We want to sell a robot arm to small factories that load machines and pack parts with people working right beside it, no fence. Six axes, with a two-finger gripper fitted. It has to carry 10 kg at the tool face, gripper included, and reach 1,300 mm from the shoulder to the last wrist axis. Base and shoulder should turn at 120°/s, the rest at 180°/s, each a full turn either way unless the arm meets itself. It should come back to a point within ±0.1 mm. The gripper picks flat and round parts 20 to 75 mm wide, mostly up to 3 kg. If the power goes, the arm holds its pose and the gripper keeps its part, and someone must be able to free a joint by hand. It also has to notice when it bumps into a person.

Two people carry and mount it, so keep it under 35 kg with the gripper. The customer's floor plate has four M8 threads on a 170 mm circle, and the foot has to stay inside a 220 mm circle. Customers bring their own tools too, so the tool face is ISO 9409-1-50-4-M6, with an eight-pin M8 socket giving 24 V at 600 mA. Our control box supplies 48 V, 500 W steady and 25 A in short peaks. The arm must be IP54, and no cables outside, they get caught.

We're planning 3,000 a year. It's a mid-priced product: cost counts, but not ahead of accuracy. We're a machine builder with a good machining shop, and assembly is by hand with ordinary presses. Tooling has to pay for itself at this volume, so no big multi-part tools, and please reuse pieces between the joints where you can.

# The design

**What the arm has to hold**

The worst case is the arm level, stretched out and loaded. The payload alone gives 10 × 9.81 × 1.3 = 128 N m at the shoulder. With the arm's own weight, and the gripper counted on top for safety, I estimate 250 N m at the shoulder, 115 at the elbow and 19 at the first wrist.

A 3 kg part moved briskly needs about twice its weight, 59 N. Held by friction of 0.2 on two sides, that asks for 59 / 0.4 = 147 N per finger. Rubber pads, at 0.4, halve it to 74 N.

**1. Six joint modules in three sizes**

Lengths of 612 + 572.3 + 115.7 mm give 1,300 mm. The forearm runs 127.8 mm beside the upper arm. Their tubes have radii of 54 and 43 mm, so they pass with 31 mm between them.

One size of joint would be simplest to make. But a large gear and motor weigh 3.5 kg more than a small set. Three of them at the wrist add 10.6 kg, or 128 N m at the shoulder, which a large joint can't carry. So there are two large modules (Ø150), one medium (Ø116) and three small (Ø90), all built alike.

**2. Strain wave gears, 101 to 1**

A planetary gear with 3 arc minutes of play would let the tip wander 1.1 mm at full reach. A strain wave gear has almost no play, leaves its middle open for wires, and comes with a crossed roller bearing that carries the next link. Taking 70 % efficiency:

| Axis | Needed | Steady | Peak | Gear's peak | Motor speed, needed / rated |
|---|---|---|---|---|---|
| Base, shoulder | 250 N m (shoulder) | 281 | 330 | 433 | 2,020 / 2,100 rpm |
| Elbow | 115 | 127 | 150 | 204 | 3,030 / 3,100 |
| Wrists | 19 | 35 | 56 | 70 | 3,030 / 4,000 |

The large motor's 4 N m gives 4 × 101 × 0.7 = 283 N m; the gear's average limit of 281 decides. The shoulder has 12 % in hand when steady.

**3. Wires through the middle, without slip rings**

Six joints with slip rings for power, bus and stop lines would add wear and noise on the bus. One turn each way can be taken by twisting. Each output carries a cable tube with a bore of 18, 15 or 12 mm. Two 2.2 mm power wires and one 2.8 mm signal cable run from board to board, held at both ends, with a spare turn where they pass a joint.

An 18-bit magnet ring on the cable tube reads the output itself: one step is 2π × 1,300 / 262,144 = 0.03 mm at full reach. An optical disc on the motor shaft serves speed. Comparing the two readings and the motor current shows a collision.

**4. A brake that slips before the gear breaks**

A sprung pin rises between the four arms of a steel star on the motor shaft. A solenoid holds it clear with 1.5 W, and its plunger ends in a button for freeing the joint by hand once the cap is off. The star sits between friction washers, because a rigid catch would stop the rotor dead and overload the gear. On the large joint it slips at 2.9 N m, which is 2.9 × 101 / 0.7 = 418 N m at the output: above the load, below the gear's 433.

**5. Joints that twist together**

Plain screws outside a 150 mm body would need a pitch circle of about 162 mm and a rim near 174. Instead, ten hexagon screws stand started in each port. The flange passes over their heads through keyholes, twists to the stop, and is tightened from the side. An M3 alignment screw in a notch locks the angle. A rubber ring then covers the screws, in most places over a slit PTFE band. Ten such connections use 100 screws.

**6. Housings and tubes**

The housings are A356, with 4 to 5 mm nominal walls and an inner barrel for the motor. The room round that barrel can't be drawn on a steel core, so a sand core forms it, and gravity casting suits both that core and the volume. Gear, bearing plate, stator and rear bearing seats are all bored from the output end, so they share one axis.

The arms are 6063 tubes, Ø108 and Ø86 with 3 mm walls. At the large tube's 2.5 mm bored ends, 420 N m gives 420,000 / (π × 52.75² × 2.5) = 19 MPa. The flanges are bonded in over 25 mm, each with a pin in the tube's extruded keyway, which keeps the joints at both ends parallel.

**7. A gripper that locks itself**

Fingers on straight slides would only close parallel. Here each finger is a linkage of crank, outer link, fingertip and inner link. Springs keep it parallel until the inner link meets the work; then the fingertip curls round it.

One worm between two bronze sectors drives both fingers. Its 3.6° helix is too flat to be driven back at a friction of 0.08. The motor's 1.1 N m peak gives about 920 N of thrust at 42 % efficiency, 460 N per sector. With a 22.5 mm pitch radius, each finger presses with 10.4 N m / 43 mm = 240 N open and 10.4 / 57 = 182 N shut. To spare a caught finger, it closes slowly and at the motor's steady 0.44 N m, some 96 N at that friction but still to be measured, and presses harder only at the part's set width.

**Making, at 3,000 arms a year**

- Housings and elbow counterpart: gravity die cast over sand cores, machined, painted.
- Caps and lid: moulded polypropylene with 2 mm walls; gaskets are cut from foam sheet, finger pads from 6 mm rubber sheet.
- Output flanges (7075), tube flanges, base and tool bracket (6061): turned, with keyholes and recesses milled.
- Motor shafts: 42CrMo4, turned, hardened and ground on journals, rotor seat and seal track.
- Brake stars: blanked and hardened.
- Cranks, links and fingertips: milled 7075. Sectors: laser cut, faced, reamed and hobbed.
- Bought: gears, frameless motors, bearings, seals, solenoids, encoders, connectors and screws.

**Assembly and service**

1. Bond the stator in its housing and the rotor on its shaft; press on the bearings and slide the shaft in from the output end.
2. Press on brake collar and encoder hub with the shaft held on an anvil, so that no bearing takes the force. Measure the brake star's slip torque, then fit bearing plate, gear and output flange.
3. From the cap end, fit brake pin, solenoid, encoders and board.
4. Bond the flanges into the tubes.
5. Build up from the base: feed the wires through, twist each connection home, tighten it and fit its alignment screw.
6. Plug in and tie the wires, those of the tool bracket before it goes on, then close the caps. All joint plugs sit on top of the boards, within reach once a cap is off.
7. Glue the pads to the fingertips and build the gripper on the bench. Wind its fingers shut under 48 V, which lifts its brake, and screw it on.

**Check against the brief**

- 10 kg at 1,300 mm: met at the shoulder, 250 N m against 281, with only 80 N m left for acceleration. The elbow isn't shown: with the tool face tilted outward it needs 118 N m against 127, on estimated weights and efficiency. Held in fingers that point outward, the load sits some 146 mm beyond the last axis, 16 mm of it for the gripper's brake; the elbow then needs 115 + 98.1 × 0.146 = 129 N m against 127. So the controller limits the payload there to 9.5 kg, gripper included, which takes off 0.5 × 9.81 × 0.834 = 4 N m. That leaves 125 against 127, so the elbow's torque must be measured hot, and the limit lowered if it falls short.
- Speeds: to be tested under full load. By motor rating there is just 2 % in hand at the elbow and 4 % at base and shoulder, and little more than 1 V lost in the wires would use up the elbow's. That loss has to be worked out, and the motor wound for more speed if need be. Beside people the arm must run slower.
- Full turn either way: met by the joints except at the elbow, which can fold only 168° from straight before the wrist reaches the shoulder. Over a wide floor plate the shoulder can't go right round either, because the upper arm meets the floor. There are no hard stops, so software guards the wires. The output ring reads one turn only; how the arm knows its turn after being moved without power has to be worked out. The shortest runs, about 190 mm between grommet and tie in the wrist, twist well beyond usual practice and are wearing parts: a life test must set when to change them, or they must be longer.
- ±0.1 mm: to be tested.
- Mass: met, 30.0 kg with gripper against 35.
- Floor plate and foot: met, four M8 on 170 mm, Ø190 against 220.
- Tool face and M8 socket: met; the socket's supply is fused at 0.75 A, against 0.6 asked.
- No cables outside: met along the arm; only the supply cable shows, at the base. The gripper's lead plugs into the middle of the tool face.
- Supply: to be tested. 250 N m at 120°/s is 524 W, or about 750 W before the gear, so a full-speed lift is a short peak. The controller keeps the average under 500 W. With the elbow lifting too, the draw is about 1,270 W, or 26 A against 25, so it must also slow the joints to cap the current.
- IP54: arm to be tested; missed by the gripper, which isn't sealed. How to seal its motor, brake and plugs has still to be worked out; then its board must be potted and the whole tested.
- Holding without power: the joints bear 418, 195 and 69 N m against loads of 250, 115 and 19, but one can turn up to 90° / 101 = 0.9° before the pin catches, about 20 mm at full reach. Whether that still counts as holding the pose must be asked of the buyer; more arms on the star would shorten it. The wrist brake slips at 69 N m against the gear's 70, so each one's slip torque is measured before its gear goes on. The gears' 70 % when driven back must be measured too, and softer spring washers fitted if it is less. The gripper's worm locks by only 1° (friction angle 4.6° against 3.6°), too little to trust under vibration. A spring-applied brake of 100 N mm on its motor secures it: that is above the gear motor's peak of 1,100 / 12 = 92 N mm, so it holds even without friction. The hold under vibration is still to be tested. Behind the motor alone only 0.4 mm would be free, so the gripper's coupling is 16 mm taller to take the brake.
- Freeing by hand: met, after taking off the cap and propping the arm, which would otherwise drop. A slow fall is missed: for that, a relay on each drive board must short the unpowered motor once it stands still. What keeps the relay open until then, and where it fits, have to be worked out; how fast the arm sinks, and whether one person can still push it off someone, are to be tested. Shorted at speed, the motor could overload the gear. The fingers open with a spanner on the worm's end screw, once the palm plate is off. That slips their brake at 0.1 × 12 = 1.2 N m, and more with friction, which is above the gear motor's peak of 1.1 and so only for need. On a caught finger or a part of 20 mm this is missed, because the inner links then stand over the plate's screws; how to open the fingers there without power has still to be worked out.
- Noticing a person: missed so far. Each joint has one processor and no second one to watch it, so the safety case is open. Each drive board needs a second processor that can stop the arm by itself; which readings it takes, and how it acts on the stop channels, have to be worked out, and the whole tested. Full reach at 120°/s is 2.7 m/s; beside people, measured contact forces must set a lower speed.
- Parts of 20 to 75 mm: met, bare fingers open to 97 mm and close to 12. With the 6 mm pads they open to 85 mm and close fully.
- 3 kg parts: met, 182 N at worst against 59 / 0.8 = 74 N on the 6 mm rubber pads, at a friction of 0.4. Bare fingertips would need 147 N, and 24 % in hand is thin against a dropped part. Parts near the full payload need shaped fingertips, screwed on in place of the pads, because even on rubber 9 kg takes 9 × 9.81 × 2 / 0.8 = 221 N.
- Cost and tooling: not costed. The six joints share three sets of pieces and two drive boards, but the elbow lid's mould needs slides for its four barbs. Piece prices and the tools' share at 3,000 a year have to be worked out, and whether screws could replace the barbs.

The model below has no seals in the gripper, no way to open its nearly shut fingers without power, and no relay or second processor on the drive boards. We can't release the arm until all of these are built in and tested.

design.py (build123d, millimetres) builds the pieces and their assembly, and ends with product, the parts list, where each made piece names the folder of its shop programs. Its other words: bodies: what moves as one, the first standing still; joins: how the copies of a body hold; joints: a tree, each at 0 in the pose drawn; stops: copies that meet at the end of a range; loops: pins that close a linkage; couples: gears, screws, belts and cables; followers: pushed along until they touch; springs: their two ends; cables: drawn only; order: each copy with the way it comes from, and how far; show: about six seconds of the product at work; stands: false if it is held, hung or bolted down; mounted: what a wall, door or bench holds; part_of: the larger machine; yearly: how many are made in a year; spec: the ratings, loads, sizes and flows of such a product; drives: what moves each axis; tools: tool points with their payload; tolerances: datums, sizes and fits that matter, by piece. Part 1 of 4:

FILE: design.py
"""Six-axis collaborative arm, 10 kg and 1300 mm, with an adaptive two-finger gripper."""
from dataclasses import dataclass, replace
from functools import cache
from math import acos, atan, atan2, ceil, cos, degrees, dist, pi, radians, sin, sqrt, tan

from build123d import *


# ---------------------------------------------------------------- axes and pose
SHOULDER_HEIGHT = 127.3
SHOULDER_OFFSET = 176  # axis 1 to the upper arm's centre line
UPPER_ARM = 612
ELBOW_OFFSET = 127.8  # upper arm back to the forearm
FOREARM = 572.3
WRIST_OFFSET = 115.7
TOOL_OFFSET = 92.2
POSE = (134.8, 140, 47.8, 7.3, -1.1, 0.8)
JOINT_RANGE = 360
ELBOW_FOLD = 168  # each way from straight, until the first wrist reaches the shoulder; the module itself allows 360
GEAR_RATIO = 101

# ---------------------------------------------------------------- fasteners
PITCH = {3: 0.5, 4: 0.7, 5: 0.8, 6: 1, 8: 1.25}
CLEARANCE = {3: 3.4, 4: 4.5, 5: 5.5, 6: 6.6, 8: 8.5}
SOCKET_HEAD = {3: (5.5, 2.5), 4: (7, 3), 5: (8.5, 4), 6: (10, 5), 8: (13, 6)}  # ISO 4762: head, key
HEXAGON_HEAD = {3: (5.5, 2, 7, 0.5), 4: (7, 2.8, 9, 0.8), 6: (10, 4, 12, 1.6)}  # ISO 10644: flats, height, washer
POST_FLATS, POST_STUD = 5, 6  # M3 hexagon standoffs
COUNTERSINK = 6.72  # ISO 10642 M3
LEAD_IN, EDGE_BREAK = 0.4, 0.3
PRESS, TUBE_PRESS, PIN_PRESS, JOURNAL_FIT = 0.04, 0.06, 0.024, 0.012  # over size; the last is m5
DOWEL_SEAT = {3: 2.99, 5: 4.98, 6: 5.98, 8: 7.97}  # reamers that make an m6 pin or bush tight
MATCH_PILOT = 2.97  # the dowel's hole in crank and sector, until both are reamed together to its seat
BOND = 0.05
KEY_PIN, KEYWAY = (3, 8), (3.1, 1.6)  # the pin that clocks a stator or a tube, and its groove: wide, deep

# ---------------------------------------------------------------- joint modules
# A module's origin is where its axis crosses that of its side port: cap at +z, output at -z, port at +x.
FLANGE_ANGLES = [side + step for side in (90, 270) for step in (-50, -25, 0, 25, 50)]
FLANGE_LIP, FLANGE_TOP = 2.2, 2.8  # bright rim, and screw seat, above the mating rim
RIM_RELIEF = 0.25  # the bright rim stands clear of the mating one, so that a flange seats under its screws only
KEYHOLE_PLAY, LEAD_SLOT = 0.25, 6
SPIGOT, ALIGN_DEPTH, NOTCH = 4.5, 2.5, 3.1  # inner spigot and its alignment screw, below the port's floor, and the screw's notch
GEAR_SCREWS, OUTPUT_SCREWS, BRIM = 12, 16, 3
BEARING_WIDTH, SEAL_WIDTH, PLATE, DECK = 7, 4, 5, 7
PLATE_RIM, PLATE_STEP = 3, (0.3, 0.8)  # the bearing plate's clamped rim, and the taper from the gear's seat into its tight one
GEAR_PILOT, GEAR_RECESS, PILOT_PLAY = 1.4, 2.2, 0.01  # the plate's spigot, and the H6 recess of the gear's brim that it centres
SEAL_LEAD_IN, LEAD_SLOPE = 1, 1.75  # the shaft's tapers of 30 degrees
SEAM_GAP, LIP_SQUEEZE, LIP_ROOT, LIP_TIP = 0.2, 0.4, (1.5, 1.4), (1.2, 2.5)  # a flat ring's lip: root thick and sunk, tip from the bore
TUBE_COLLAR = (1.2, 1)  # the square stop of a cable tube: proud, high
SEAL_SEAT = {18: 26, 20: 28, 22: 30, 25: 33, 26: 34, 30: 37}  # narrow shaft seals, series G: shaft and seat
O_RING, O_RING_DEEP, O_RING_WIDE, CORE_ROUND = 1.5, 1.2, 2, 2
AIR_GAP, STATOR_RIM, STATOR_LEAD_IN, MOTOR_SLOTS, MOTOR_POLES = 0.6, 1.8, 1, 18, 20
POST_ANGLES = (45, 180, 315)
BRAKE_ANGLE, READER_ANGLE, LEAD_ANGLE, LEG_SPREAD = 95, 265, 150, 22
STAR_Z, DISC_Z, MAGNET_Z, BOARD_Z, LEG = 6.5, 16, 18.6, 25, 14  # heights above the deck
STAR_THICK, STAR_ARMS, STAR_ARM, FRICTION_WASHER, BEARING_SHIM, SLIP_SPRING, SHIM = 2, 4, 5, 0.5, 1, 2, 0.5
CIRCLIP_Z = STAR_Z + STAR_THICK + FRICTION_WASHER + SLIP_SPRING + SHIM
PIN_STEM, PIN_BUSH, PIN_HEAD, PIN_HEAD_HIGH, PIN_SPRING, PIN_STROKE, PLUNGER = 6, 8, 9, 2.5, 3.5, 3, 2
SOLENOID_R, SOLENOID_LONG, SOLENOID_Z, ARMATURE = 6.5, 26, 12, (3, 8, 14)  # the armature: radius, above the can's foot, long
MAGNET_HIGH, MAGNET_SHIM, BOARD = 4, 0.5, 1.6
HEAT_BRIDGE_R, HEAT_BRIDGE_LONG, HEAT_BRIDGE_WIDE, HEAT_BRIDGE_ARCH = 30, 14.5, 29, (14, 11)
HEAT_BRIDGE_SCREW, GAP_PAD = (3.5, 11.5), (13, 16.5, 1)
CAP_WALL, CAP_GAP, CAP_BAND, CAP_POCKET = 2, 0.2, 3, 6.4
CAP_PAD = (24, 21, 0.6)  # raised field on the tall side of a wrist's cap: wide, high, thick
CAP_SEAL, SEAL_SHEET = 1.45, 2  # the cap's rebate, and the gasket in it


@dataclass(frozen=True)
class Skin:
    """The outside of a T-shaped housing and of its cap."""
    r: float
    port_r: float
    port: float  # axis to the port's rim
    mouth: float  # height of the output end
    blend: float
    wall: float
    rim: tuple  # the cap's rim: height on the axis, slope
    top: tuple  # the cap's top: height on the axis, slope
    lean: float  # of the cap's tall side
    rounds: tuple  # of the cap's edge: tall side, short side
    screw_r: float = 0
    screw_angles: tuple = ()
    screw_sink: float = 0


@dataclass(frozen=True)
class Coupling:
    """A keyhole connection: ten hexagon screws in a port, a flange that twists under their heads, and a screw that locks it there"""
    thread: int
    bolt_r: float
    thread_depth: float
    pilot_r: float
    recess: float
    bore_r: float
    neck_r: float
    twist: float
    align_r: float  # seat of the alignment screw's head
    align_length: float
    align_angle: float = 0
    cored: bool = False  # the bore stays as cast, because the gear lies close behind it

    spigot_r = property(lambda c: c.bore_r - (3 if c.cored else 0.2))


@dataclass(frozen=True)
class Deck:
    """The layout of brake, encoders and board under a cap"""
    post_r: float
    board_r: float
    hole_r: float
    magnet_r: float
    motor_plug_r: float

    pin_r = property(lambda d: d.post_r - 2)
    star_r = property(lambda d: d.pin_r - PIN_HEAD / 2 + 1.8)
    disc_r = property(lambda d: d.pin_r - SOLENOID_R - 0.5)
    rim_plug_r = property(lambda d: d.board_r - 4.5)


@dataclass(frozen=True)
class Circlip:
    """DIN 471, over a DIN 988 shim ring"""
    groove_r: float
    thick: float
    back: float
    lug: float
    gap: float
    shim_r: float

    slot = property(lambda c: c.thick + 0.1)


@dataclass(frozen=True)
class Size:
    """One of the three sizes of joint module."""
    name: str
    skin: Skin
    coupling: Coupling
    layout: Deck
    clip: Circlip
    out: float  # origin to the rim that the output flange mates with
    slide_r: float  # inside the slide ring
    ring_r: float  # between slide ring and flat ring
    ring_thick: float
    gear: int  # frame size: pitch circle in tenths of an inch
    gear_r: float
    gear_length: float
    gear_grip: float  # brim and outer bearing ring
    roller_r: float
    roller: float
    gear_thread: int
    gear_bolt_r: float
    output_bolt_r: float
    face_seal_r: float  # inside the O-ring between the gear's output ring and the flange
    web: float  # of the output flange
    seat: float  # height of the gear's seat on the bearing plate
    seat_thick: float
    stator_r: float
    gap_r: float
    rotor_bore_r: float
    stack: float
    overhang: float  # end windings
    lead_r: float
    journal_r: float
    bearing_r: float
    nose_r: float  # under the wave generator
    shaft_bore_r: float
    tube_r: float
    tube_bore_r: float

    gear_face = property(lambda s: s.seat - s.gear_length)
    hub = property(lambda s: s.out + s.gear_face)  # height of the output flange above the mating rim
    ring_width = property(lambda s: s.out + s.skin.mouth - FLANGE_LIP - SEAM_GAP)
    stack_low = property(lambda s: s.seat + PLATE + 1.5 + s.overhang)
    stack_top = property(lambda s: s.stack_low + s.stack)
    deck = property(lambda s: s.stack_top + s.overhang + 3 + DECK)
    barrel_r = property(lambda s: s.stator_r + s.skin.wall)
    ledge = property(lambda s: s.seat + PLATE_RIM)  # of the housing, on which the bearing plate lies
    floor = property(lambda s: s.ledge + s.seat_thick)
    plate_r = property(lambda s: s.gear_r - PLATE_STEP[0])
    plate_hub_r = property(lambda s: s.bearing_r + 3)
    brim_r = property(lambda s: s.roller_r + 0.3)
    o_ring_r = property(lambda s: ceil(s.roller_r + 2))
    gear_pilot_r = property(lambda s: s.o_ring_r - 1.5)
    track_r = property(lambda s: ceil(s.nose_r) - 1)  # under the output seal's lip
    front_bearing = property(lambda s: s.seat + PLATE - BEARING_WIDTH)
    rear_bearing = property(lambda s: s.deck - 2 - BEARING_SHIM - BEARING_WIDTH)
    groove_top = property(lambda s: s.deck + CIRCLIP_Z + s.clip.thick)
    motor_seal_r = property(lambda s: SEAL_SEAT[2 * s.journal_r] / 2)
    output_seal_r = property(lambda s: SEAL_SEAT[2 * s.track_r] / 2)
    tube_low = property(lambda s: s.gear_face - s.web - 4)
    tube_stop = property(lambda s: s.gear_face + 1 - SEAL_WIDTH - TUBE_COLLAR[1])
    magnet_seat_r = property(lambda s: s.tube_r - 0.3)
    tube_top = property(lambda s: s.deck + MAGNET_Z + MAGNET_HIGH)


ARM_DECK = Deck(post_r=31, board_r=44, hole_r=11.5, magnet_r=17, motor_plug_r=31.5)
WRIST_DECK = Deck(post_r=26, board_r=33, hole_r=8, magnet_r=13, motor_plug_r=23.5)
LARGE = Size(
    "Large",
    Skin(r=75, port_r=74.5, port=86.7, mouth=-80.5, blend=9, wall=5, rim=(51, 18.5), top=(81, 6), lean=3.5, rounds=(15, 9),
         screw_r=65, screw_angles=(30, 90, 150, 210, 270, 330), screw_sink=5.5),
    Coupling(thread=6, bolt_r=64.5, thread_depth=13, pilot_r=72, recess=5, bore_r=57, neck_r=55, twist=9, align_r=74.2, align_length=20),
    ARM_DECK, Circlip(groove_r=14.3, thick=1.5, back=3.5, lug=5, gap=4.2, shim_r=21),
    out=89.3, slide_r=71.4, ring_r=72.9, ring_thick=3,
    gear=32, gear_r=71, gear_length=42, gear_grip=26, roller_r=55.5, roller=7, gear_thread=5, gear_bolt_r=66, output_bolt_r=50,
    face_seal_r=42, web=10, seat=-40, seat_thick=10,
    stator_r=50, gap_r=32, rotor_bore_r=22, stack=30, overhang=6, lead_r=38,
    journal_r=15, bearing_r=21, nose_r=14, shaft_bore_r=11.5, tube_r=10.8, tube_bore_r=9)
MEDIUM = Size(
    "Medium",
    Skin(r=58, port_r=57.5, port=61, mouth=-61.4, blend=4, wall=4.5, rim=(35.5, 23), top=(64, 6), lean=3, rounds=(13, 6.5),
         screw_r=49.5, screw_angles=(60, 180, 300), screw_sink=5.5),
    Coupling(thread=4, bolt_r=49, thread_depth=10, pilot_r=55.5, recess=4, bore_r=44, neck_r=42, twist=11.5, align_r=57.4, align_length=16,
             align_angle=180),
    ARM_DECK, Circlip(groove_r=11.95, thick=1.2, back=3, lug=4.4, gap=4.2, shim_r=17.5),
    out=68.8, slide_r=55.2, ring_r=56.1, ring_thick=2.7,
    gear=25, gear_r=55, gear_length=34, gear_grip=18, roller_r=42.5, roller=4.5, gear_thread=4, gear_bolt_r=51, output_bolt_r=38.5,
    face_seal_r=33, web=8, seat=-30, seat_thick=8,
    stator_r=38, gap_r=28, rotor_bore_r=20, stack=22, overhang=5, lead_r=32.5,
    journal_r=12.5, bearing_r=18.5, nose_r=12, shaft_bore_r=9.7, tube_r=9, tube_bore_r=7.5)
SMALL = Size(
    "Small",
    Skin(r=45, port_r=44.7, port=54, mouth=-55.7, blend=9, wall=4, rim=(27.5, 22.5), top=(54.5, 6.5), lean=2.5, rounds=(12, 8),
         screw_r=37.5, screw_angles=(60, 180, 300), screw_sink=5),
    Coupling(thread=3, bolt_r=38, thread_depth=7, pilot_r=43, recess=2, bore_r=34, neck_r=32.5, twist=12, align_r=44.4, align_length=12),
    WRIST_DECK, Circlip(groove_r=9.5, thick=1.2, back=2.6, lug=4, gap=3.6, shim_r=14),
    out=61.7, slide_r=42.1, ring_r=43, ring_thick=2.7,
    gear=17, gear_r=40, gear_length=26.5, gear_grip=14, roller_r=30, roller=3.5, gear_thread=3, gear_bolt_r=37, output_bolt_r=27,
    face_seal_r=22.5, web=6, seat=-30, seat_thick=8,
    stator_r=30, gap_r=21.5, rotor_bore_r=16.5, stack=10, overhang=4.5, lead_r=25,
    journal_r=10, bearing_r=16, nose_r=9.5, shaft_bore_r=7.7, tube_r=7.2, tube_bore_r=6)
COUNTERPART = Skin(r=58, port_r=57, port=66, mouth=MEDIUM.out - ELBOW_OFFSET, blend=4, wall=4.5, rim=MEDIUM.skin.rim,
                   top=(63, 7), lean=3, rounds=(9, 5.5))
# The ports at the elbow's tubes are too short for a screw on the cap's side; theirs stand between two flange screws
UPPER_ARM_PORT = replace(MEDIUM.coupling, thread_depth=8.5, align_r=56.9, align_length=20, align_angle=102.5, cored=True)
FOREARM_PORT = replace(MEDIUM.coupling, align_r=56.4, align_angle=UPPER_ARM_PORT.align_angle)
SPIGOT_CUT = 20  # a spigot in a cored bore ends here, clear of the wall round the gear
SIDE_PORTS = {LARGE: LARGE.coupling, MEDIUM: UPPER_ARM_PORT, SMALL: SMALL.coupling}
LID_SEAT_R, LID_LIP, LID_UNDERCUT = 52, 3.5, (1.5, 3)  # the counterpart's bored lip, and the cut under it: deep, high
LID_PLAY, LID_BARB, LID_BARB_X, LID_BARB_WIDE = 0.35, 0.7, 30, 20
PRY_NOTCH, PRY_ANGLE, PRY_DRAFT = (8, 1.3), 235, 7  # at a barb's angle


# ---------------------------------------------------------------- tubes
@dataclass(frozen=True)
class TubeEnd:
    """A flange that is bonded into a tube; heights are above the rim of the port."""
    coupling: Coupling
    tube_r: float
    bore_r: float
    plate: float  # screw seat
    collar: tuple  # outline from the screws' groove to the tube's end

    shoulder = property(lambda e: e.collar[-1][1])


UPPER_R, FORE_R = 54, 43
TUBE_WALL, TUBE_END_WALL, TUBE_LAP, TUBE_BOND = 3, 2.5, 25, 0.1  # as extruded, and where the ends are bored
SHOULDER_END = TubeEnd(LARGE.coupling, UPPER_R, 47.5, -0.4, ((LARGE.slide_r, 5.8), (LARGE.slide_r, 6.5), (73.8, 6.5), (73.8, 7.2), (UPPER_R, 15)))
ELBOW_END = TubeEnd(UPPER_ARM_PORT, UPPER_R, 37, 0, ((MEDIUM.slide_r, 4.2), (MEDIUM.slide_r, 5.1), (57, 5.1), (57, 5.8, EDGE_BREAK), (UPPER_R, 6.5)))
FOREARM_END = TubeEnd(FOREARM_PORT, FORE_R, 36.5, 0, ((54.2, 4.6), (54.2, 7.8, EDGE_BREAK), (45.5, 7.8), (45.5, 10), (FORE_R, 12)))
WRIST_END = TubeEnd(SMALL.coupling, FORE_R, 28, 2, ((43, 5.2), (43, 6), (44.5, 6), (44.5, 7.2, EDGE_BREAK), (FORE_R, 7.2)))
UPPER_TUBE = UPPER_ARM - LARGE.skin.port - MEDIUM.skin.port - SHOULDER_END.shoulder - ELBOW_END.shoulder
FORE_TUBE = FOREARM - COUNTERPART.port - SMALL.skin.port - FOREARM_END.shoulder - WRIST_END.shoulder
FLAT_RINGS = {  # radius of the seat, thickness, width, and the share by which the bore is moulded small
    **{s.name: (s.ring_r, s.ring_thick, s.ring_width, 0.01) for s in (LARGE, MEDIUM, SMALL)},
    "Forearm": (FOREARM_END.collar[0][0], 3.4, 7.5, 0.021), "Wrist": (WRIST_END.collar[0][0], 2.6, 6, 0.021)}

# ---------------------------------------------------------------- base and tool bracket
BASE_HIGH = SHOULDER_HEIGHT - LARGE.out
FOOT_R, BASE_BOLT_R, LUG_HIGH, LUG_R, LUG_BLEND = 95, 85, 13, 14, 14
FOOT_ROUND, FOOT_RUN_OUT = 3, 4  # of the lugs' upper edges; the round runs out where its cutter nears the drum
BASE_FLOOR, BASE_DOWEL, BASE_DOWEL_R, FOOT_STEP = 5, 8, 66, 0.2
OUTLET_ANGLE, OUTLET_FLAT, OUTLET_Z, OUTLET_PAD = -45, 75.5, 18, (40, 4)  # the pad: its flat's width, its corners
OUTLET_PLATE, OUTLET_TUBE, OUTLET_WALL, OUTLET_SCREW = (30, 29, 2.5), (20, 22, 17), 1.6, 15
OUTLET_HOLE, OUTLET_SEAL, INLET_LONG, INLET_FLANGE = 16, 19.2, 8, (19.4, 21.4, 1)
BRACKET_HIGH = TOOL_OFFSET - SMALL.out
TOOL_BOSS, TOOL_RECESS, TOOL_BOLT_R, TOOL_DOWEL, TOOL_DEEP = 63, 31.5, 25, 6, 6  # ISO 9409-1-50-4-M6
BRACKET_SHOULDER, BRACKET_CHAMFER = 3, 4
SOCKET_FLAT, SOCKET_Z, SOCKET_RECESS = 39, -13.5, (26, 14, 2.2)
SOCKET_ANGLE = 172
BRACKET_FLOOR, GRIPPER_LEAD, SOCKET_THREAD = 12, 2.6, 5
FLANGE_SOCKET, FLANGE_SOCKET_LONG, FLANGE_PLUG = 12, 7, (8, 5, 10.3)  # M12 x 1; the plug's nose, its depth, and its height
FLANGE_SOCKET_HEAD, FLANGE_SOCKET_FLAT, FLANGE_SOCKET_PLAY = (18, 1.5), 7.5, 0.1  # the flat turns the plug's lead to the coupling's channel
SOCKET_NUT, NUT_WELL = (14, 2.5), (24, 1.5)  # across and high; the well takes a socket wrench
TOOL_BOARD_R, BOARD_BOSS, BOARD_BOSS_R = 27, 2, 22

# ---------------------------------------------------------------- gripper
# Pivots of the open finger, as (out from the middle, down from the gripper's own zero, which lies a brake's length off the tool face).
CRANK_PIVOT, KNEE_PIVOT, HEEL_PIVOT = (30.5, 56), (62, 52), (68, 99)
ROOT_PIVOT, TIP_PIVOT = (12.7, 62.5), (50.2, 105.5)
CRANK_SWING = 46  # a stroke of 85, which leaves room for two pads of 6
KNEE_SWING = 34  # curls the fingertip until the inner link's eye comes up to the outer link
GRIP = 1500  # degrees of the worm that close the fingers on a work piece
COUPLING_R, COUPLING_SHOWN, COUPLING_THICK = 35.5, 3.5, 10
COUPLING_BORE_R, COUPLING_DOWEL, CHANNEL = 12, 5, (22, 12, 25)
BODY_R, BODY_ROUND, BODY_THICK, BODY_WIDE, BODY_SIDE, PALM_Z, PALM_WIDE = 37.5, 38, 28.4, 73, 77, 87, 30
BODY_EDGE, BODY_BLEND = 8, 5.2
BODY_BORE_R, BODY_FLOOR, SLOT_WIDE, SLOT_LONG, SLOT_FLOOR, WINDOW_Z, WORM_ROOM = 28, 30, 10.6, 68.6, 78, 46, 19
BODY_BOLT_R, BODY_BOLT_ANGLES, BODY_BOLT_SEAT = 32, (55, 125, 235, 305), 33
BODY_COUNTERBORE, COUPLING_COUNTERBORE = 7.6, (10.5, 22.5)
MOUNT_SCREW, MOUNT_SCREW_SEAT = (30, 41), 9
MOUNT_THICK, MOUNT_SPAN, MOTOR_R, MOTOR_LONG, MOTOR_BOLT, MOTOR_SHAFT = 4, 27, 16, 25, 12, 6
MOUNT_Z = BODY_FLOOR - 0.3  # the motor stands clear of the floor, so that the worm's bearing alone places it
MOTOR_BRAKE = (14, 16)  # behind the motor: radius, and length, by which the coupling lifts the gripper off the tool face
COUPLING_HIGH = COUPLING_THICK + MOTOR_BRAKE[1]
PALM_PLATE, PALM_SCREW = (19, PALM_WIDE, 3), 11
MODULE, SECTOR_TEETH, SECTOR_SPAN, SECTOR_THICK, BACKLASH = 1, 45, (-12, 60), 6, 0.15
WORM_R = CRANK_PIVOT[0] - MODULE * SECTOR_TEETH / 2
WORM_HELIX = degrees(atan(MODULE / (2 * WORM_R)))
WORM_LONG, WORM_HUB, WORM_HUB_Z, WORM_SET_Z = 16, 13, -16.9, -12.5  # from the middle of the mesh
WORM_BEARING, WORM_BEARING_Z = (6, 17, 9), 74  # a double row 30/6 takes the worm's 920 N both ways
WORM_SCREW = (4, 8)  # clamps the bearing's inner ring, and opens the fingers by hand, against the slipping brake, once the palm plate is off, which nearly shut fingers prevent
WORM_SHOULDER_R, SEAT_SHOULDER_R, SEAT_SHOULDER = 4.5, 7, 4  # under its inner ring and its outer ring
SECTOR_DOWEL, SECTOR_HUB_R, SECTOR_ADDENDUM, SECTOR_PLAY = 12, 6, 1.1, 0.08
PIVOT, PIN_CAP, LINK_R = 5, (3.2, 1.4), 6
CRANK_THICK, LINK_THICK, FORK_THICK, TIP_THICK = 10, 25, 39, 14
PIVOT_BUSH, BUSH_FLANGE, CRANK_BUSH, BUSH_PLAY = (6, 5), (8, 0.5), 7, 0.03  # plain bushes: across and long
SIDE_PLAY = 2 * BUSH_FLANGE[1] + 0.1  # in a fork: the flanges of two bushes, and their end play
HORN_WIDE, HORN_NOSE = 8, (2.4, 5.6)  # the nose: long and thick
OUTER_WEB, INNER_WEB, INNER_HOLES, INNER_HOLE = (15, 29), (32, 43), (21, 30), 2
ROOT_RAMP, ROOT_PAD = (12, 17), 1.5  # the inner link's cheeks are thicker at the root
LUG_X, LUG_ROUND, LUG_PROUD = 12, 3.5, 2.5  # on the inner edge of the outer link
BLADE, BLADE_END, BLADE_HOLES = (48.5, 54.5), 143, (119, 127, 135)
BLADE_NOTCHES, BLADE_NOTCH = (128, 131.5), 1
FINGER_PAD = (6, 27, 14)  # thick, long, wide
SPRING_R, SPRING_WIRE, SPRING_POCKET, SPRING_GROOVE = 4.9, 1, 5.4, 2
SPRING_TANG, TANG_SLOT = 2, (1.2, 2.5)  # how far a tang stands out of the groove; the cheek's open slot: wide, deep
SPRING_WIND = 70  # an inner link slides on this far inward of its open place, and winds its springs as it swings out

# Keyed connectors: poles in a row, pitch, depth, height, rows
POWER_PLUG, MOTOR_PLUG = (2, 5, 6, 9, 1), (3, 5, 6, 9, 1)
SIGNAL_PLUG, BUS_PLUG, WIDE_PLUG = (2, 2, 4.5, 7, 1), (2, 2, 4.5, 7, 2), (4, 2, 4.5, 7, 2)
CONNECTORS = {"Power connector": POWER_PLUG, "Motor connector": MOTOR_PLUG, "Signal connector": SIGNAL_PLUG, "Bus connector": BUS_PLUG,
              "Wide connector": WIDE_PLUG}
POWER_PIN = 1.8  # the board's holes for the heavy poles
WIRE_HEIGHT = 4.5  # at which a wire enters its plug
# The through wiring by its lane: 48 V, 0 V, and four cores for the bus pair and the two stop channels
WIRE_D = {1: 2.2, -1: 2.2, 0: 2.8}
IN_BUNDLE = {1: (-1, 1.15), -1: (-1, -1.15), 0: (1.3, 0)}
IN_GROMMET = {1: (1.5, 2.7), -1: (1.5, -2.7), 0: (-3, 0)}
GROMMET_FLANGE, GROMMET_BARB, GROMMET_SQUEEZE, GROMMET_SLIT = (0.8, 1.6), (0.6, 0.8), 0.3, 0.3  # flange and barb: proud, high
BUNDLE_R, TIED_X, CABLE_CLIP = 2.7, 5.1, (7, 3.5, 6, 1.6)  # the bundle, and its middle from a post's; the tool board's clip: eye out and up, wide, tab
TIE_POST, TIE_Z, TIE = 10, 5, (2.5, 1)  # the post that the port's wires are tied to, and its tie: wide, thick

UP = (Align.CENTER, Align.CENTER, Align.MIN)
DOWN = (Align.CENTER, Align.CENTER, Align.MAX)


# ================================================================ shared sketches and cutters
def polar(r, angle, z=0):
    return (r * cos(radians(angle)), r * sin(radians(angle)), z)


def around(r, angles, z=0):
    return [Rot(0, 0, angle) * Pos(r, 0, z) for angle in angles]


def evenly(count):
    return [(k + 0.5) * 360 / count for k in range(count)]


def half_section(*corners):
    """The outline of a turned piece through (r, z) corners; a third number chamfers that corner."""
    points = []
    for before, corner, after in zip(corners[-1:] + corners[:-1], corners, corners[1:] + corners[:1]):
        here = Vector(corner[:2])
        points += [here + (Vector(p[:2]) - here).normalized() * corner[2] for p in (before, after)] if corner[2:] else [here]
    with BuildSketch(Plane.XZ) as outline:
        Polygon(*points, align=None)
    return outline.sketch


@cache
def make_ring(inner_r, outer_r, high):
    with BuildPart() as ring:
        Cylinder(outer_r, high, align=UP)
        Hole(inner_r)
    return ring.part


@cache
def tapped(thread, depth):
    """A blind tapped hole from z = 0 down, drilled two pitches deeper than its thread."""
    with BuildPart() as hole:
        Cylinder(thread / 2, depth, align=DOWN)
        Cylinder((thread - PITCH[thread]) / 2, depth + 2 * PITCH[thread], align=DOWN)
    return hole.part


@cache
def port_cut(c):
    """What is machined into a port, whose rim lies on z = 0: pilot recess, bore, ten threads, alignment screw."""
    deep = c.recess + (0 if c.cored else SPIGOT + 1)
    bore = [] if c.cored else [(c.bore_r, -c.recess), (c.bore_r, -deep)]
    with BuildPart() as cut:
        revolve(half_section((0, 0), (c.pilot_r + LEAD_IN, 0), (c.pilot_r, -LEAD_IN), (c.pilot_r, -c.recess), *bore, (0, -deep)), Axis.Z)
        with Locations(around(c.bolt_r, FLANGE_ANGLES, -c.recess)):
            add(tapped(c.thread, c.thread_depth))
        with Locations(alignment_seat(c)):
            Cylinder(1.5, c.align_length, align=DOWN)
            Cylinder(3, 8, align=UP)
    return cut.part


def alignment_seat(c):
    return Rot(0, 0, c.align_angle) * Pos(c.align_r, 0, -c.recess - ALIGN_DEPTH) * Rot(0, 90, 0)


def alignment_notch(c):
    """In a flange's spigot, for the tip of the alignment screw."""
    with BuildSketch(Plane.XY.offset(-c.recess - 0.5)) as notch:
        with Locations(around(c.spigot_r - 2, [c.align_angle])):
            Rectangle(6, NOTCH)
    return notch.sketch


def key_pin_place(r, z):
    """The inner end of a pin that lies along +x."""
    return Pos(r, 0, z) * Rot(0, 90, 0)


def keyholes(c, z):
    """Ten slots with a hole at one end that passes a screw's head and washer."""
    with BuildSketch(Plane.XY.offset(z)) as holes:
        for angle in FLANGE_ANGLES:
            with BuildLine(mode=Mode.PRIVATE):
                way = CenterArc((0, 0), c.bolt_r, angle, c.twist)
            SlotArc(way, CLEARANCE[c.thread])
            with Locations(polar(c.bolt_r, angle + c.twist)):
                Circle(HEXAGON_HEAD[c.thread][2] / 2 + KEYHOLE_PLAY)
    return holes.sketch


# ================================================================ housings
def height_on(slope, x):
    return slope[0] + x * tan(radians(slope[1]))


def rim_plane(k):
    return Plane(Pos(0, 0, k.rim[0]) * Rot(0, -k.rim[1], 0))


def port_of(k):
    return Plane((k.port, 0, 0), x_dir=(0, 0, 1), z_dir=(1, 0, 0)).location


def cap_screws(k):
    """For each screw of a cap: its angle, the height of its seat, and the length of the post under it."""
    screws = []
    for angle in k.screw_angles:
        x = k.screw_r * cos(radians(angle))
        seat = round(height_on(k.top, x) - k.screw_sink + x / k.screw_r, 1)
        screws.append((angle, seat, 5 * ceil((seat - CAP_WALL - height_on(k.rim, x) + 4) / 5)))
    return screws


@cache
def tee(k, stock=0):
    """The outer body of a housing; stock lengthens its three machined ends."""
    with BuildPart() as body:
        Cylinder(k.r, 4 * k.r, rotation=(0, 0, 180))
        with Locations(Plane.YZ):
            Cylinder(k.port_r, 2 * k.r, rotation=(0, 0, -90), align=UP)
        fillet(body.edges().filter_by(GeomType.BSPLINE), k.blend)
        split(bisect_by=Plane.YZ.offset(k.port + stock), keep=Keep.BOTTOM)
        split(bisect_by=Plane.XY.offset(k.mouth - stock), keep=Keep.TOP)
        split(bisect_by=rim_plane(k).offset(stock), keep=Keep.BOTTOM)
    return body.part


def port_room(k, c, stock):
    """The cored way from the axis out through the port, narrowed by the ring that takes the screws."""
    ring, wide, narrow = c.recess + c.thread_depth + 6, k.port_r - k.wall - 0.5, c.bore_r - 1.5
    with BuildPart() as room:
        revolve(half_section((0, 1 + stock), (narrow, 1 + stock), (narrow, -ring), (wide, -ring - 3), (wide, -k.port), (0, -k.port)), Axis.Z)
    return port_of(k) * room.part


@cache
def housing_room(s, stock=0):
    """The cored room round the motor barrel, open to the cap and to the port"""
    k, floor = s.skin, s.floor
    top = height_on(k.rim, k.r) + 4
    with BuildPart() as well:
        with Locations((0, 0, floor)):
            Cylinder(k.r - k.wall, top - floor, rotation=(0, 0, 180), align=UP)
            Cylinder(s.barrel_r, s.deck - floor, rotation=(0, 0, 180), align=UP, mode=Mode.SUBTRACT)
            if stock:
                Cylinder(s.barrel_r - 1.5, s.deck + stock - floor, align=UP, mode=Mode.SUBTRACT)
        fillet(well.faces().sort_by(Axis.Z)[0].edges(), CORE_ROUND)
    with BuildPart() as room:
        add(port_room(k, SIDE_PORTS[s], stock))
        with Locations((0, 0, floor + 2)):
            Cylinder(k.r - 0.2, k.r, rotation=(0, 0, 180), align=DOWN, mode=Mode.SUBTRACT)  # wall round the gear
            Cylinder(s.barrel_r + 2, top - floor, rotation=(0, 0, 180), align=UP, mode=Mode.SUBTRACT)
        add(well.part)
        with Locations((-(s.barrel_r + k.r) / 2, 0, floor)):
            Box(k.r - s.barrel_r + 2, 8, s.stack_top - floor, align=UP, mode=Mode.SUBTRACT)  # rib behind the barrel
        for angle, seat, post in cap_screws(k):
            with BuildSketch(Plane.XY.offset(seat - CAP_WALL - post + 0.6)):
                with Locations(around(k.screw_r + 5, [angle])):
                    SlotCenterToCenter(10, 7.6)
            extrude(amount=-12, mode=Mode.SUBTRACT)  # bosses of the cap's posts
    return room.part


def drive_bore(s):
    """The seats of gear, bearing plate, stator and rear bearing, all cut from the output end"""
    ceiling, hub_r = s.deck - DECK, s.bearing_r + 3.5
    return half_section(
        (0, s.skin.mouth), (s.gear_r + LEAD_IN, s.skin.mouth), (s.gear_r, s.skin.mouth + LEAD_IN), (s.gear_r, s.seat),
        (s.plate_r, s.seat + PLATE_STEP[1]), (s.plate_r, s.ledge), (s.stator_r, s.ledge, STATOR_LEAD_IN), (s.stator_r, s.stack_top),
        (s.stator_r - 1, s.stack_top), (s.stator_r - 1, ceiling), (hub_r, ceiling), (hub_r, s.rear_bearing),
        (s.bearing_r, s.rear_bearing, LEAD_IN), (s.bearing_r, s.deck - 2), (s.bearing_r - 2, s.deck - 2), (s.bearing_r - 2, s.deck), (0, s.deck))


def leg_angles(middle):
    return [middle - LEG_SPREAD, middle + LEG_SPREAD]


def stator_pin_place(s):
    return key_pin_place(s.stator_r - KEYWAY[1] + 0.3, s.floor + 5)


HEAT_BRIDGE = Rot(0, 0, LEAD_ANGLE) * Pos(HEAT_BRIDGE_R, 0, 0)  # on the deck, under the transistors of an arm's drive board


def heat_bridge_screws(z):
    return [Pos(HEAT_BRIDGE_SCREW[0], side * HEAT_BRIDGE_SCREW[1], z) for side in (1, -1)]


def deck_threads(s):
    holes = around(s.layout.post_r, [*POST_ANGLES, *leg_angles(BRAKE_ANGLE), *leg_angles(READER_ANGLE)], s.deck)
    return holes + [HEAT_BRIDGE * place for place in heat_bridge_screws(s.deck) if s.layout is ARM_DECK]


def tie_post_place(s):
    return Pos(s.barrel_r - 3, 0, s.deck)


def make_housing(s):
    k, d = s.skin, s.layout
    with BuildPart() as housing:
        add(tee(k))
        add(housing_room(s), mode=Mode.SUBTRACT)
        revolve(drive_bore(s), Axis.Z, mode=Mode.SUBTRACT)
        with Locations(port_of(k)):
            add(port_cut(SIDE_PORTS[s]), mode=Mode.SUBTRACT)
        with Locations(around(s.gear_bolt_r, evenly(GEAR_SCREWS), s.ledge)):
            Cylinder(s.gear_thread / 2, s.seat_thick + CORE_ROUND + 0.5, align=UP, mode=Mode.SUBTRACT)
        with Locations(stator_pin_place(s)):
            Cylinder(DOWEL_SEAT[KEY_PIN[0]] / 2, KEY_PIN[1], align=UP, mode=Mode.SUBTRACT)
        with Locations(deck_threads(s)):
            Cylinder(1.5, DECK, align=DOWN, mode=Mode.SUBTRACT)
        with Locations(tie_post_place(s)):
            add(tapped(3, POST_STUD + 1), mode=Mode.SUBTRACT)
        with Locations(polar(d.pin_r, BRAKE_ANGLE, s.deck)):
            Cylinder(DOWEL_SEAT[PIN_BUSH] / 2, DECK, align=DOWN, mode=Mode.SUBTRACT)
        with BuildSketch(Plane.XY.offset(s.deck)):  # way for the motor's leads
            with Locations(around(s.lead_r, [LEAD_ANGLE])):
                SlotCenterToCenter(2 * MOTOR_PLUG[1], LEAD_SLOT, rotation=90)
        extrude(amount=-DECK, mode=Mode.SUBTRACT)
        with Locations([polar(k.screw_r, angle, seat - CAP_WALL - post) for angle, seat, post in cap_screws(k)]):
            add(tapped(3, POST_STUD + 1), mode=Mode.SUBTRACT)
            Cylinder(3, 1, align=UP, mode=Mode.SUBTRACT)
    return housing.part


COUNTERPART_FOOT = Pos(0, 0, COUNTERPART.mouth) * Rot(180, 0, 0)  # the port that takes the elbow's output


def lip_plane(stock=0):
    """The underside of the lip that holds the elbow's lid"""
    return Plane(Pos(0, 0, -LID_LIP - stock) * rim_plane(COUNTERPART).location)


def lip_undercut():
    """The half axes of the cut under the lip, which is round seen along z"""
    r = LID_SEAT_R + LID_UNDERCUT[0]
    return r / cos(radians(COUNTERPART.rim[1])), r


@cache
def counterpart_room(stock=0):
    """The cored inside of the undriven half of the elbow"""
    k, c = COUNTERPART, MEDIUM.coupling
    ring, inner = k.mouth + c.recess + c.thread_depth + 6, k.r - k.wall
    with BuildPart() as room:
        revolve(half_section((0, k.mouth - 1 - stock), (c.bore_r - 1.5, k.mouth - 1 - stock), (c.bore_r - 1.5, ring),
                             (inner + 0.8, ring + 3), (inner + 0.8, k.r + 10), (0, k.r + 10)), Axis.Z)
        split(bisect_by=lip_plane(1), keep=Keep.BOTTOM)
        Cylinder(LID_SEAT_R - stock, k.r + 10, align=UP)
        add(port_room(k, c, stock))
    return room.part


def make_elbow_counterpart():
    with BuildPart() as housing:
        add(tee(COUNTERPART))
        add(counterpart_room(), mode=Mode.SUBTRACT)
        with BuildSketch(lip_plane()):
            Ellipse(*lip_undercut())
        extrude(amount=-LID_UNDERCUT[1], mode=Mode.SUBTRACT)
        with Locations(port_of(COUNTERPART)):
            add(port_cut(FOREARM_PORT), mode=Mode.SUBTRACT)
        with Locations(COUNTERPART_FOOT):
            add(port_cut(MEDIUM.coupling), mode=Mode.SUBTRACT)
    return housing.part


# ================================================================ caps and rings
def slanted(back, front):
    """A flat section that is round seen along z, through a point (x, z) on the tall side and one on the short side."""
    slope = degrees(atan2(front[1] - back[1], front[0] - back[0]))
    with BuildSketch(Plane(Pos((back[0] + front[0]) / 2, 0, (back[1] + front[1]) / 2) * Rot(0, -slope, 0))) as section:
        Ellipse(dist(back, front) / 2, (front[0] - back[0]) / 2)
    return section.sketch


def along_rim(k, r, lift):
    return slanted((-r, height_on(k.rim, -r) + lift), (r, height_on(k.rim, r) + lift))


def dome(k, inset, lift):
    """The leaning side and rounded top of a cap, inset from its outside and starting lift above the rim."""
    sections = []
    for angle in (5, 22, 39, 56, 73, 90):
        ends = []
        for side, lean, radius in ((-1, k.lean, k.rounds[0]), (1, 0.3, k.rounds[1])):
            x, turn = side * (k.r - lean - radius), radians(angle * (1 + side * k.top[1] / 90))
            z = height_on(k.top, x) - radius / cos(radians(k.top[1]))
            ends.append((x + side * (radius - inset) * cos(turn), z + (radius - inset) * sin(turn)))
        sections.append(slanted(*ends))
    with BuildPart() as body:
        loft([along_rim(k, k.r + 0.2 - inset, lift), sections[0]], ruled=True)
        loft(sections)
    return body.part


def cap_pad(k):
    wide, high, thick = CAP_PAD
    with BuildPart() as pad:
        add(dome(k, -thick, CAP_BAND - 0.5))
        loft([along_rim(k, k.r + 0.4, 1), along_rim(k, k.r, high + 2)], ruled=True, mode=Mode.INTERSECT)
        with BuildSketch(Plane.XY.offset(height_on(k.rim, -k.r))):
            with Locations((-k.r, 0)):
                Rectangle(wide, wide)
        extrude(amount=high, taper=2, mode=Mode.INTERSECT)
    return pad.part


@cache
def cap_outside(k):
    with BuildPart() as body:
        add(dome(k, 0, CAP_GAP + 1))
        loft([along_rim(k, k.r + 0.6, CAP_GAP), along_rim(k, k.r + 0.5, CAP_BAND)], ruled=True)  # band round the rim
        if k is SMALL.skin:
            add(cap_pad(k))
        for angle, seat, _ in cap_screws(k):
            with Locations(polar(k.screw_r, angle, seat)):
                Cone(CAP_POCKET / 2, CAP_POCKET / 2 + 0.6, 12, align=UP, mode=Mode.SUBTRACT)
                Cone(1.7, 1.75, CAP_WALL, align=DOWN, mode=Mode.SUBTRACT)
    return body.part


@cache
def cap_room(k):
    with BuildPart() as room:
        add(dome(k, CAP_WALL, 0))
        loft([along_rim(k, k.r - 0.4, -0.5), along_rim(k, k.r - 0.5, CAP_SEAL)], ruled=True)  # rebate for the seal
        for angle, seat, _ in cap_screws(k):
            with Locations(polar(k.screw_r, angle, seat - CAP_WALL)):
                Cone(CAP_POCKET / 2 + 1.5, CAP_POCKET / 2 + 2.2, 14, align=UP, mode=Mode.SUBTRACT)
    return room.part


def make_cap(s):
    with BuildPart() as cap:
        add(cap_outside(s.skin))
        add(cap_room(s.skin), mode=Mode.SUBTRACT)
    return cap.part


def barb_strips():
    """Four upright strips, each of which holds one barb of the elbow's lid"""
    r = COUNTERPART.r
    with BuildPart() as strips:
        with GridLocations(2 * LID_BARB_X, 2 * r + 10, 2, 2):
            Box(LID_BARB_WIDE, 2 * r, 2 * r)
    return strips.part


@cache
def lid_skirt():
    """The inner skirt of the elbow's lid; four barbs snap under the counterpart's lip, and let go over faces at 45 degrees"""
    k = COUNTERPART
    r, ledge, crest = LID_SEAT_R - LID_PLAY, -LID_LIP - 0.03, LID_SEAT_R + LID_BARB
    with BuildPart() as skirt:
        loft([along_rim(k, r - 0.5, ledge - 3.8), along_rim(k, crest, ledge - LID_BARB - 0.3), along_rim(k, crest, ledge - LID_BARB),
              along_rim(k, LID_SEAT_R - 0.8, ledge + 0.8)], ruled=True)
        add(barb_strips(), mode=Mode.INTERSECT)
        loft([along_rim(k, r - 0.3, ledge - 4), along_rim(k, r, 1)], ruled=True)
        loft([along_rim(k, r + 0.8, CAP_GAP), slanted((-r - 1.6, k.top[0] - 6), (r + 1.1, k.top[0] + 6))], ruled=True)
        loft([along_rim(k, r - 1.4, -LID_LIP - 5), slanted((2.4 - r, k.top[0] - 4), (r - 1.7, k.top[0] + 8))], ruled=True, mode=Mode.SUBTRACT)
        with BuildPart(mode=Mode.INTERSECT):
            add(dome(k, CAP_WALL / 2, 0.5))
            loft([along_rim(k, k.r, -10), along_rim(k, k.r, 1)], ruled=True)
    return skirt.part


def pry_notch():
    """Room for a screwdriver's blade under the edge of the elbow's lid; its sides lean where the mould shuts on them"""
    k = COUNTERPART
    with BuildPart() as notch:
        with BuildSketch(Plane.XY.offset(height_on(k.rim, polar(k.r, PRY_ANGLE)[0]) - 3)):
            with Locations(around(k.r, [PRY_ANGLE])):
                Rectangle(PRY_NOTCH[0], PRY_NOTCH[0])
        extrude(amount=8, taper=PRY_DRAFT)
        loft([along_rim(k, k.r + 2, -1), along_rim(k, k.r + 1.5, PRY_NOTCH[1])], ruled=True, mode=Mode.INTERSECT)
    return notch.part


def make_elbow_lid():
    with BuildPart() as lid:
        add(cap_outside(COUNTERPART))
        add(cap_room(COUNTERPART), mode=Mode.SUBTRACT)
        add(pry_notch(), mode=Mode.SUBTRACT)
        add(lid_skirt())
    return lid.part


def make_cap_seal(s):
    """A gasket of closed-cell EPDM foam, squeezed a third between rim and cap"""
    k = s.skin
    stretch = 1 / cos(radians(k.rim[1]))
    with BuildPart() as seal:
        with BuildSketch():
            Ellipse((k.r - 0.8) * stretch, k.r - 0.6)
            Ellipse((k.r - 3.2) * stretch, k.r - 3.2, mode=Mode.SUBTRACT)
        extrude(amount=SEAL_SHEET)
    return seal.part


def cap_seal_place(k):
    """On the rim, and centred under the ledge of the cap."""
    return rim_plane(k).location * Pos(CAP_SEAL * sin(radians(k.rim[1])), 0, -0.3)


def make_flat_ring(name, lip=True):
    """Drawn as moulded, smaller than the seat that it is stretched over; its greased lip wipes the housing's turned end"""
    seat_r, thick, wide, stretch = FLAT_RINGS[name]
    r, root, tip = round((1 - stretch) * seat_r, 2), wide - LIP_ROOT[1], wide + SEAM_GAP + LIP_SQUEEZE
    if not lip:
        return make_ring(r, r + thick, wide)
    with BuildPart() as ring:
        revolve(half_section((r, 0), (r + thick, 0), (r + thick, wide - 2 * LIP_SQUEEZE), (r + LIP_ROOT[0], root),
                             (r + LIP_TIP[1], tip - LIP_SQUEEZE), (r + LIP_TIP[0], tip), (r, root)), Axis.Z)
    return ring.part


def make_slide_ring(s):
    """A slit PTFE band that covers the flange screws and carries the flat ring"""
    with BuildPart() as ring:
        add(make_ring(s.slide_r, s.ring_r, s.ring_width))
        with Locations((s.slide_r, 0, 0)):
            Box(6, 2.4, s.ring_width, align=UP, mode=Mode.SUBTRACT)
    return ring.part

# ================================================================ made pieces of a joint
def make_output_flange(s):
    """The mating rim lies on z = 0 and the gear above it; the flange seats on the floor of the port's recess."""
    c, r = s.coupling, s.skin.r
    dish_r, seal_r, low = c.bore_r - 1.8, s.output_seal_r, s.hub - s.web
    boss, stop, well_r = s.out + s.tube_low, s.out + s.tube_stop, s.tube_r + TUBE_COLLAR[0] + 0.4
    with BuildPart() as flange:
        revolve(half_section(
            (s.tube_r, boss), (seal_r + 2, boss), (seal_r + 2, low), (dish_r, low), (dish_r, -c.recess - SPIGOT),
            (c.spigot_r, -c.recess - SPIGOT, LEAD_IN), (c.spigot_r, -c.recess),
            (c.pilot_r - 0.04, -c.recess, LEAD_IN), (c.pilot_r - 0.04, RIM_RELIEF), (r, RIM_RELIEF, EDGE_BREAK), (r, FLANGE_LIP), (s.slide_r, FLANGE_LIP),
            (s.slide_r, FLANGE_TOP), (c.neck_r, FLANGE_TOP), (c.neck_r, s.hub, LEAD_IN), (spline_r(s) + 0.37, s.hub),
            (spline_r(s) + 0.37, s.hub + 1, LEAD_IN), (seal_r, s.hub + 1, LEAD_IN), (seal_r, s.hub + 1 - SEAL_WIDTH),
            (well_r, s.hub + 1 - SEAL_WIDTH), (well_r, stop), (s.tube_r, stop, LEAD_IN)), Axis.Z)
        with Locations((0, 0, s.hub - O_RING_DEEP)):  # keeps the gear's grease from the screw holes
            add(make_ring(s.face_seal_r, s.face_seal_r + O_RING_WIDE, O_RING_DEEP), mode=Mode.SUBTRACT)
        extrude(keyholes(c, FLANGE_TOP), -FLANGE_TOP - c.recess, mode=Mode.SUBTRACT)
        with Locations(around(s.output_bolt_r, evenly(OUTPUT_SCREWS), low)):
            Cylinder(CLEARANCE[s.gear_thread] / 2, s.web, align=UP, mode=Mode.SUBTRACT)
        extrude(alignment_notch(c), -SPIGOT, mode=Mode.SUBTRACT)
    return flange.part


def make_cable_tube(s):
    """The hollow output shaft, pressed in up to its square collar: it shields the wires and carries the output encoder's ring"""
    r, fit, ring = s.tube_r, s.tube_r + TUBE_PRESS / 2, s.deck + MAGNET_Z - MAGNET_SHIM
    collar_r, collar_top = r + TUBE_COLLAR[0], s.tube_stop + TUBE_COLLAR[1]
    with BuildPart() as tube:
        revolve(half_section((s.tube_bore_r, s.tube_low, LEAD_IN), (fit, s.tube_low, LEAD_IN), (fit, s.tube_stop), (collar_r, s.tube_stop),
                             (collar_r, collar_top), (r, collar_top), (r, ring), (s.magnet_seat_r, ring), (s.magnet_seat_r, s.tube_top, 0.3),
                             (s.tube_bore_r, s.tube_top, LEAD_IN)), Axis.Z)
    return tube.part


def cam_top(s):
    return s.gear_face + s.gear_length / 3


def nose_start(s):
    return s.gear_face + 1 + LEAD_SLOPE * (s.nose_r - s.track_r)


def make_motor_shaft(s):
    """A seal track that the wave generator passes clear of, the nose that it is pressed on, two m5 journals,
    the rotor's seat against a collar, and a DIN 471 groove"""
    nose, journal, shoulder, seat = s.nose_r + PRESS / 2, s.journal_r + JOURNAL_FIT / 2, s.journal_r + 1.5, s.rotor_bore_r - BOND / 2
    low, top, front, rotor = s.gear_face + 1.5 - SEAL_WIDTH, s.deck + DISC_Z + 1, s.front_bearing + BEARING_WIDTH, s.stack_low - 2
    with BuildPart() as shaft:
        revolve(half_section(
            (s.shaft_bore_r, low), (s.track_r - SEAL_LEAD_IN, low), (s.track_r, low + LEAD_SLOPE * SEAL_LEAD_IN), (s.track_r, s.gear_face + 1),
            (nose, nose_start(s)), (nose, cam_top(s)), (journal, cam_top(s) + 1), (journal, front), (shoulder, front),
            (shoulder, rotor - 2), (seat + 0.9, rotor - 2), (seat + 0.9, rotor), (seat, rotor), (seat, s.stack_top + 2, LEAD_IN),
            (shoulder, s.stack_top + 2), (shoulder, s.rear_bearing), (journal, s.rear_bearing), (journal, top, LEAD_IN),
            (s.shaft_bore_r, top)), Axis.Z)
        with Locations((0, 0, s.groove_top - s.clip.slot)):
            add(make_ring(s.clip.groove_r, shoulder, s.clip.slot), mode=Mode.SUBTRACT)
    return shaft.part


def make_bearing_plate(s):
    """Parts motor from gear and carries front bearing and lip seal. Its rim is tight in the housing, and the gear's screws clamp it at z = 0;
    its spigot centres the gear on the wave generator and stands clear of the flexing diaphragm"""
    r, bearing, seal_r, hub_r = s.plate_r + PRESS / 2, PLATE - BEARING_WIDTH, s.motor_seal_r, s.plate_hub_r
    seal, pilot_r = bearing - 1 - SEAL_WIDTH, s.gear_pilot_r - PILOT_PLAY / 2
    with BuildPart() as plate:
        revolve(half_section(
            (s.journal_r + 1, seal - 1.5), (hub_r, seal - 1.5, 1), (hub_r, -GEAR_PILOT), (pilot_r, -GEAR_PILOT, 0.3), (pilot_r, 0), (r, 0),
            (r, PLATE_RIM, LEAD_IN), (s.stator_r - 1, PLATE_RIM), (s.stator_r - 1, PLATE, 1), (s.bearing_r, PLATE, LEAD_IN),
            (s.bearing_r, bearing), (seal_r, bearing, LEAD_IN), (seal_r, seal), (s.journal_r + 1, seal)), Axis.Z)
        with Locations(around(s.gear_bolt_r, evenly(GEAR_SCREWS))):
            Hole(CLEARANCE[s.gear_thread] / 2)
    return plate.part


def make_brake_collar(s):
    """Holds the rear bearing on the shaft and backs the slipping star; the deck is z = 0"""
    r, low, top = s.journal_r - PRESS / 2, s.rear_bearing + BEARING_WIDTH - s.deck, STAR_Z - FRICTION_WASHER
    with BuildPart() as collar:
        revolve(half_section((r, low, LEAD_IN), (s.journal_r + 1.8, low), (s.journal_r + 1.8, top - 2), (s.journal_r + 5.5, top - 2),
                             (s.journal_r + 5.5, top, LEAD_IN), (r, top)), Axis.Z)
    return collar.part


def make_brake_star(s):
    """Its arms strike the brake pin"""
    with BuildPart() as star:
        with BuildSketch() as outline:
            Circle(s.journal_r + 5)
            with PolarLocations(0, STAR_ARMS, 45):
                Rectangle(s.layout.star_r + 1, STAR_ARM, align=(Align.MIN, Align.CENTER))
            Circle(s.layout.star_r, mode=Mode.INTERSECT)
            fillet([v for v in outline.vertices() if abs(v.Y) > 1], 1.2)
            Circle(s.journal_r + 0.15, mode=Mode.SUBTRACT)
        extrude(amount=STAR_THICK)
    return star.part


def make_brake_pin():
    """Guided in a hardened bush; its spring holds its flat head against the solenoid's plunger. The underside of the head is z = 0"""
    stem, long = PIN_STEM / 2 - 0.025, PIN_SPRING + DECK + 1.5
    with BuildPart() as pin:
        revolve(half_section((0, -long), (stem, -long, LEAD_IN), (stem, 0), (PIN_HEAD / 2, 0), (PIN_HEAD / 2, PIN_HEAD_HIGH, 0.3),
                             (0, PIN_HEAD_HIGH)), Axis.Z)
    return pin.part


def make_encoder_hub(s):
    """Pressed on as far as the brake's circlip; it carries the motor encoder's disc"""
    r, low = s.journal_r - PRESS / 2, s.groove_top - s.deck
    with BuildPart() as hub:
        revolve(half_section((r, low, LEAD_IN), (s.journal_r + 5.5, low), (s.journal_r + 5.5, DISC_Z, LEAD_IN), (s.journal_r + 2, DISC_Z),
                             (s.journal_r + 2, DISC_Z + 1, 0.3), (r, DISC_Z + 1)), Axis.Z)
    return hub.part


def make_drive_board(d):
    with BuildPart() as board:
        add(make_ring(d.hole_r, d.board_r, BOARD))
        with Locations(around(d.post_r, POST_ANGLES)):
            Hole(1.6)
        with Locations(polar(d.pin_r, BRAKE_ANGLE)):  # the brake's solenoid stands through
            Hole(SOLENOID_R + 0.5)
        for piece, place in board_parts(d).values():
            if CONNECTORS[piece] in (POWER_PLUG, MOTOR_PLUG):
                with Locations([place * Pos(0, y) for y in poles_of(CONNECTORS[piece])]):
                    Hole(POWER_PIN / 2)
    return board.part


def grommet_ways(d):
    """A hole for each through wire, and the slit by which it is laid in."""
    with BuildSketch() as ways:
        for lane, spot in IN_GROMMET.items():
            with Locations(spot):
                Circle(WIRE_D[lane] / 2)
                Rectangle(d.hole_r, GROMMET_SLIT, rotation=bearing_of((0, 0), spot), align=(Align.MIN, Align.CENTER))
    return ways.sketch


def grommet_blank(d):
    r, barb_r, flange_r, top = d.hole_r + GROMMET_SQUEEZE, d.hole_r + GROMMET_BARB[0], d.hole_r + GROMMET_FLANGE[0], BOARD + GROMMET_FLANGE[1]
    with BuildPart() as blank:
        revolve(half_section((0, -GROMMET_BARB[1]), (d.hole_r - 0.2, -GROMMET_BARB[1]), (barb_r, -0.2), (r, 0), (r, BOARD),
                             (flange_r, BOARD), (flange_r, top, LEAD_IN), (0, top)), Axis.Z)
    return blank.part


def make_grommet(d):
    """Squeezed into a drive board's centre hole, it grips the wires and keeps their twist and pull from the plugs"""
    with BuildPart() as grommet:
        add(grommet_blank(d))
        extrude(grommet_ways(d), BOARD + GROMMET_FLANGE[1], both=True, mode=Mode.SUBTRACT)
    return grommet.part


def make_heat_bridge():
    """An extrusion that leads the transistors' heat into the casting; the motor's leads pass under its arch"""
    with BuildPart() as heat_bridge:
        with BuildSketch(Plane.YZ):
            Rectangle(HEAT_BRIDGE_WIDE, LEG, align=(Align.CENTER, Align.MIN))
            Rectangle(GAP_PAD[1], BOARD_Z - GAP_PAD[2], align=(Align.CENTER, Align.MIN))
            RectangleRounded(HEAT_BRIDGE_ARCH[0], 2 * HEAT_BRIDGE_ARCH[1], 1.5, mode=Mode.SUBTRACT)
        extrude(amount=HEAT_BRIDGE_LONG)
        with Locations(heat_bridge_screws(LEG)):
            Hole(CLEARANCE[3] / 2)
    return heat_bridge.part


# ================================================================ base, tubes and tool bracket
def drum_plan():
    """The base's drum, with the blended pad of the cable outlet at +x."""
    r, (wide, corner) = LARGE.skin.r, OUTLET_PAD
    with BuildSketch() as plan:
        Circle(r)
        with Locations((OUTLET_FLAT - corner, 0)):
            SlotCenterToCenter(wide, 2 * corner, rotation=90)
        fillet([v for v in plan.vertices() if abs(v.Y) > 1 and dist((v.X, v.Y), (0, 0)) < r + 0.1], LUG_BLEND)
    return plan.sketch


def lug_arc():
    """Half the angle of a lug's nose, from its tip to where it meets a blend."""
    centre, apart, blend = FOOT_R - LUG_R, LUG_R + LUG_BLEND, LARGE.skin.r + FOOT_STEP + LUG_BLEND
    return degrees(acos((blend ** 2 - centre ** 2 - apart ** 2) / (2 * centre * apart)))


def edge_round(x, arc=360):
    """What the rounding takes off an upper edge of a lug that runs round the origin at x; the lug lies on its -x side."""
    with BuildPart() as waste:
        with BuildSketch(Plane.XZ):
            with Locations((x, LUG_HIGH - FOOT_ROUND)):
                Rectangle(2 * FOOT_ROUND, FOOT_ROUND, align=(Align.CENTER, Align.MIN))
                with Locations((-FOOT_ROUND, 0)):
                    Circle(FOOT_ROUND, mode=Mode.SUBTRACT)
        revolve(axis=Axis.Z, revolution_arc=arc)
    return waste.part
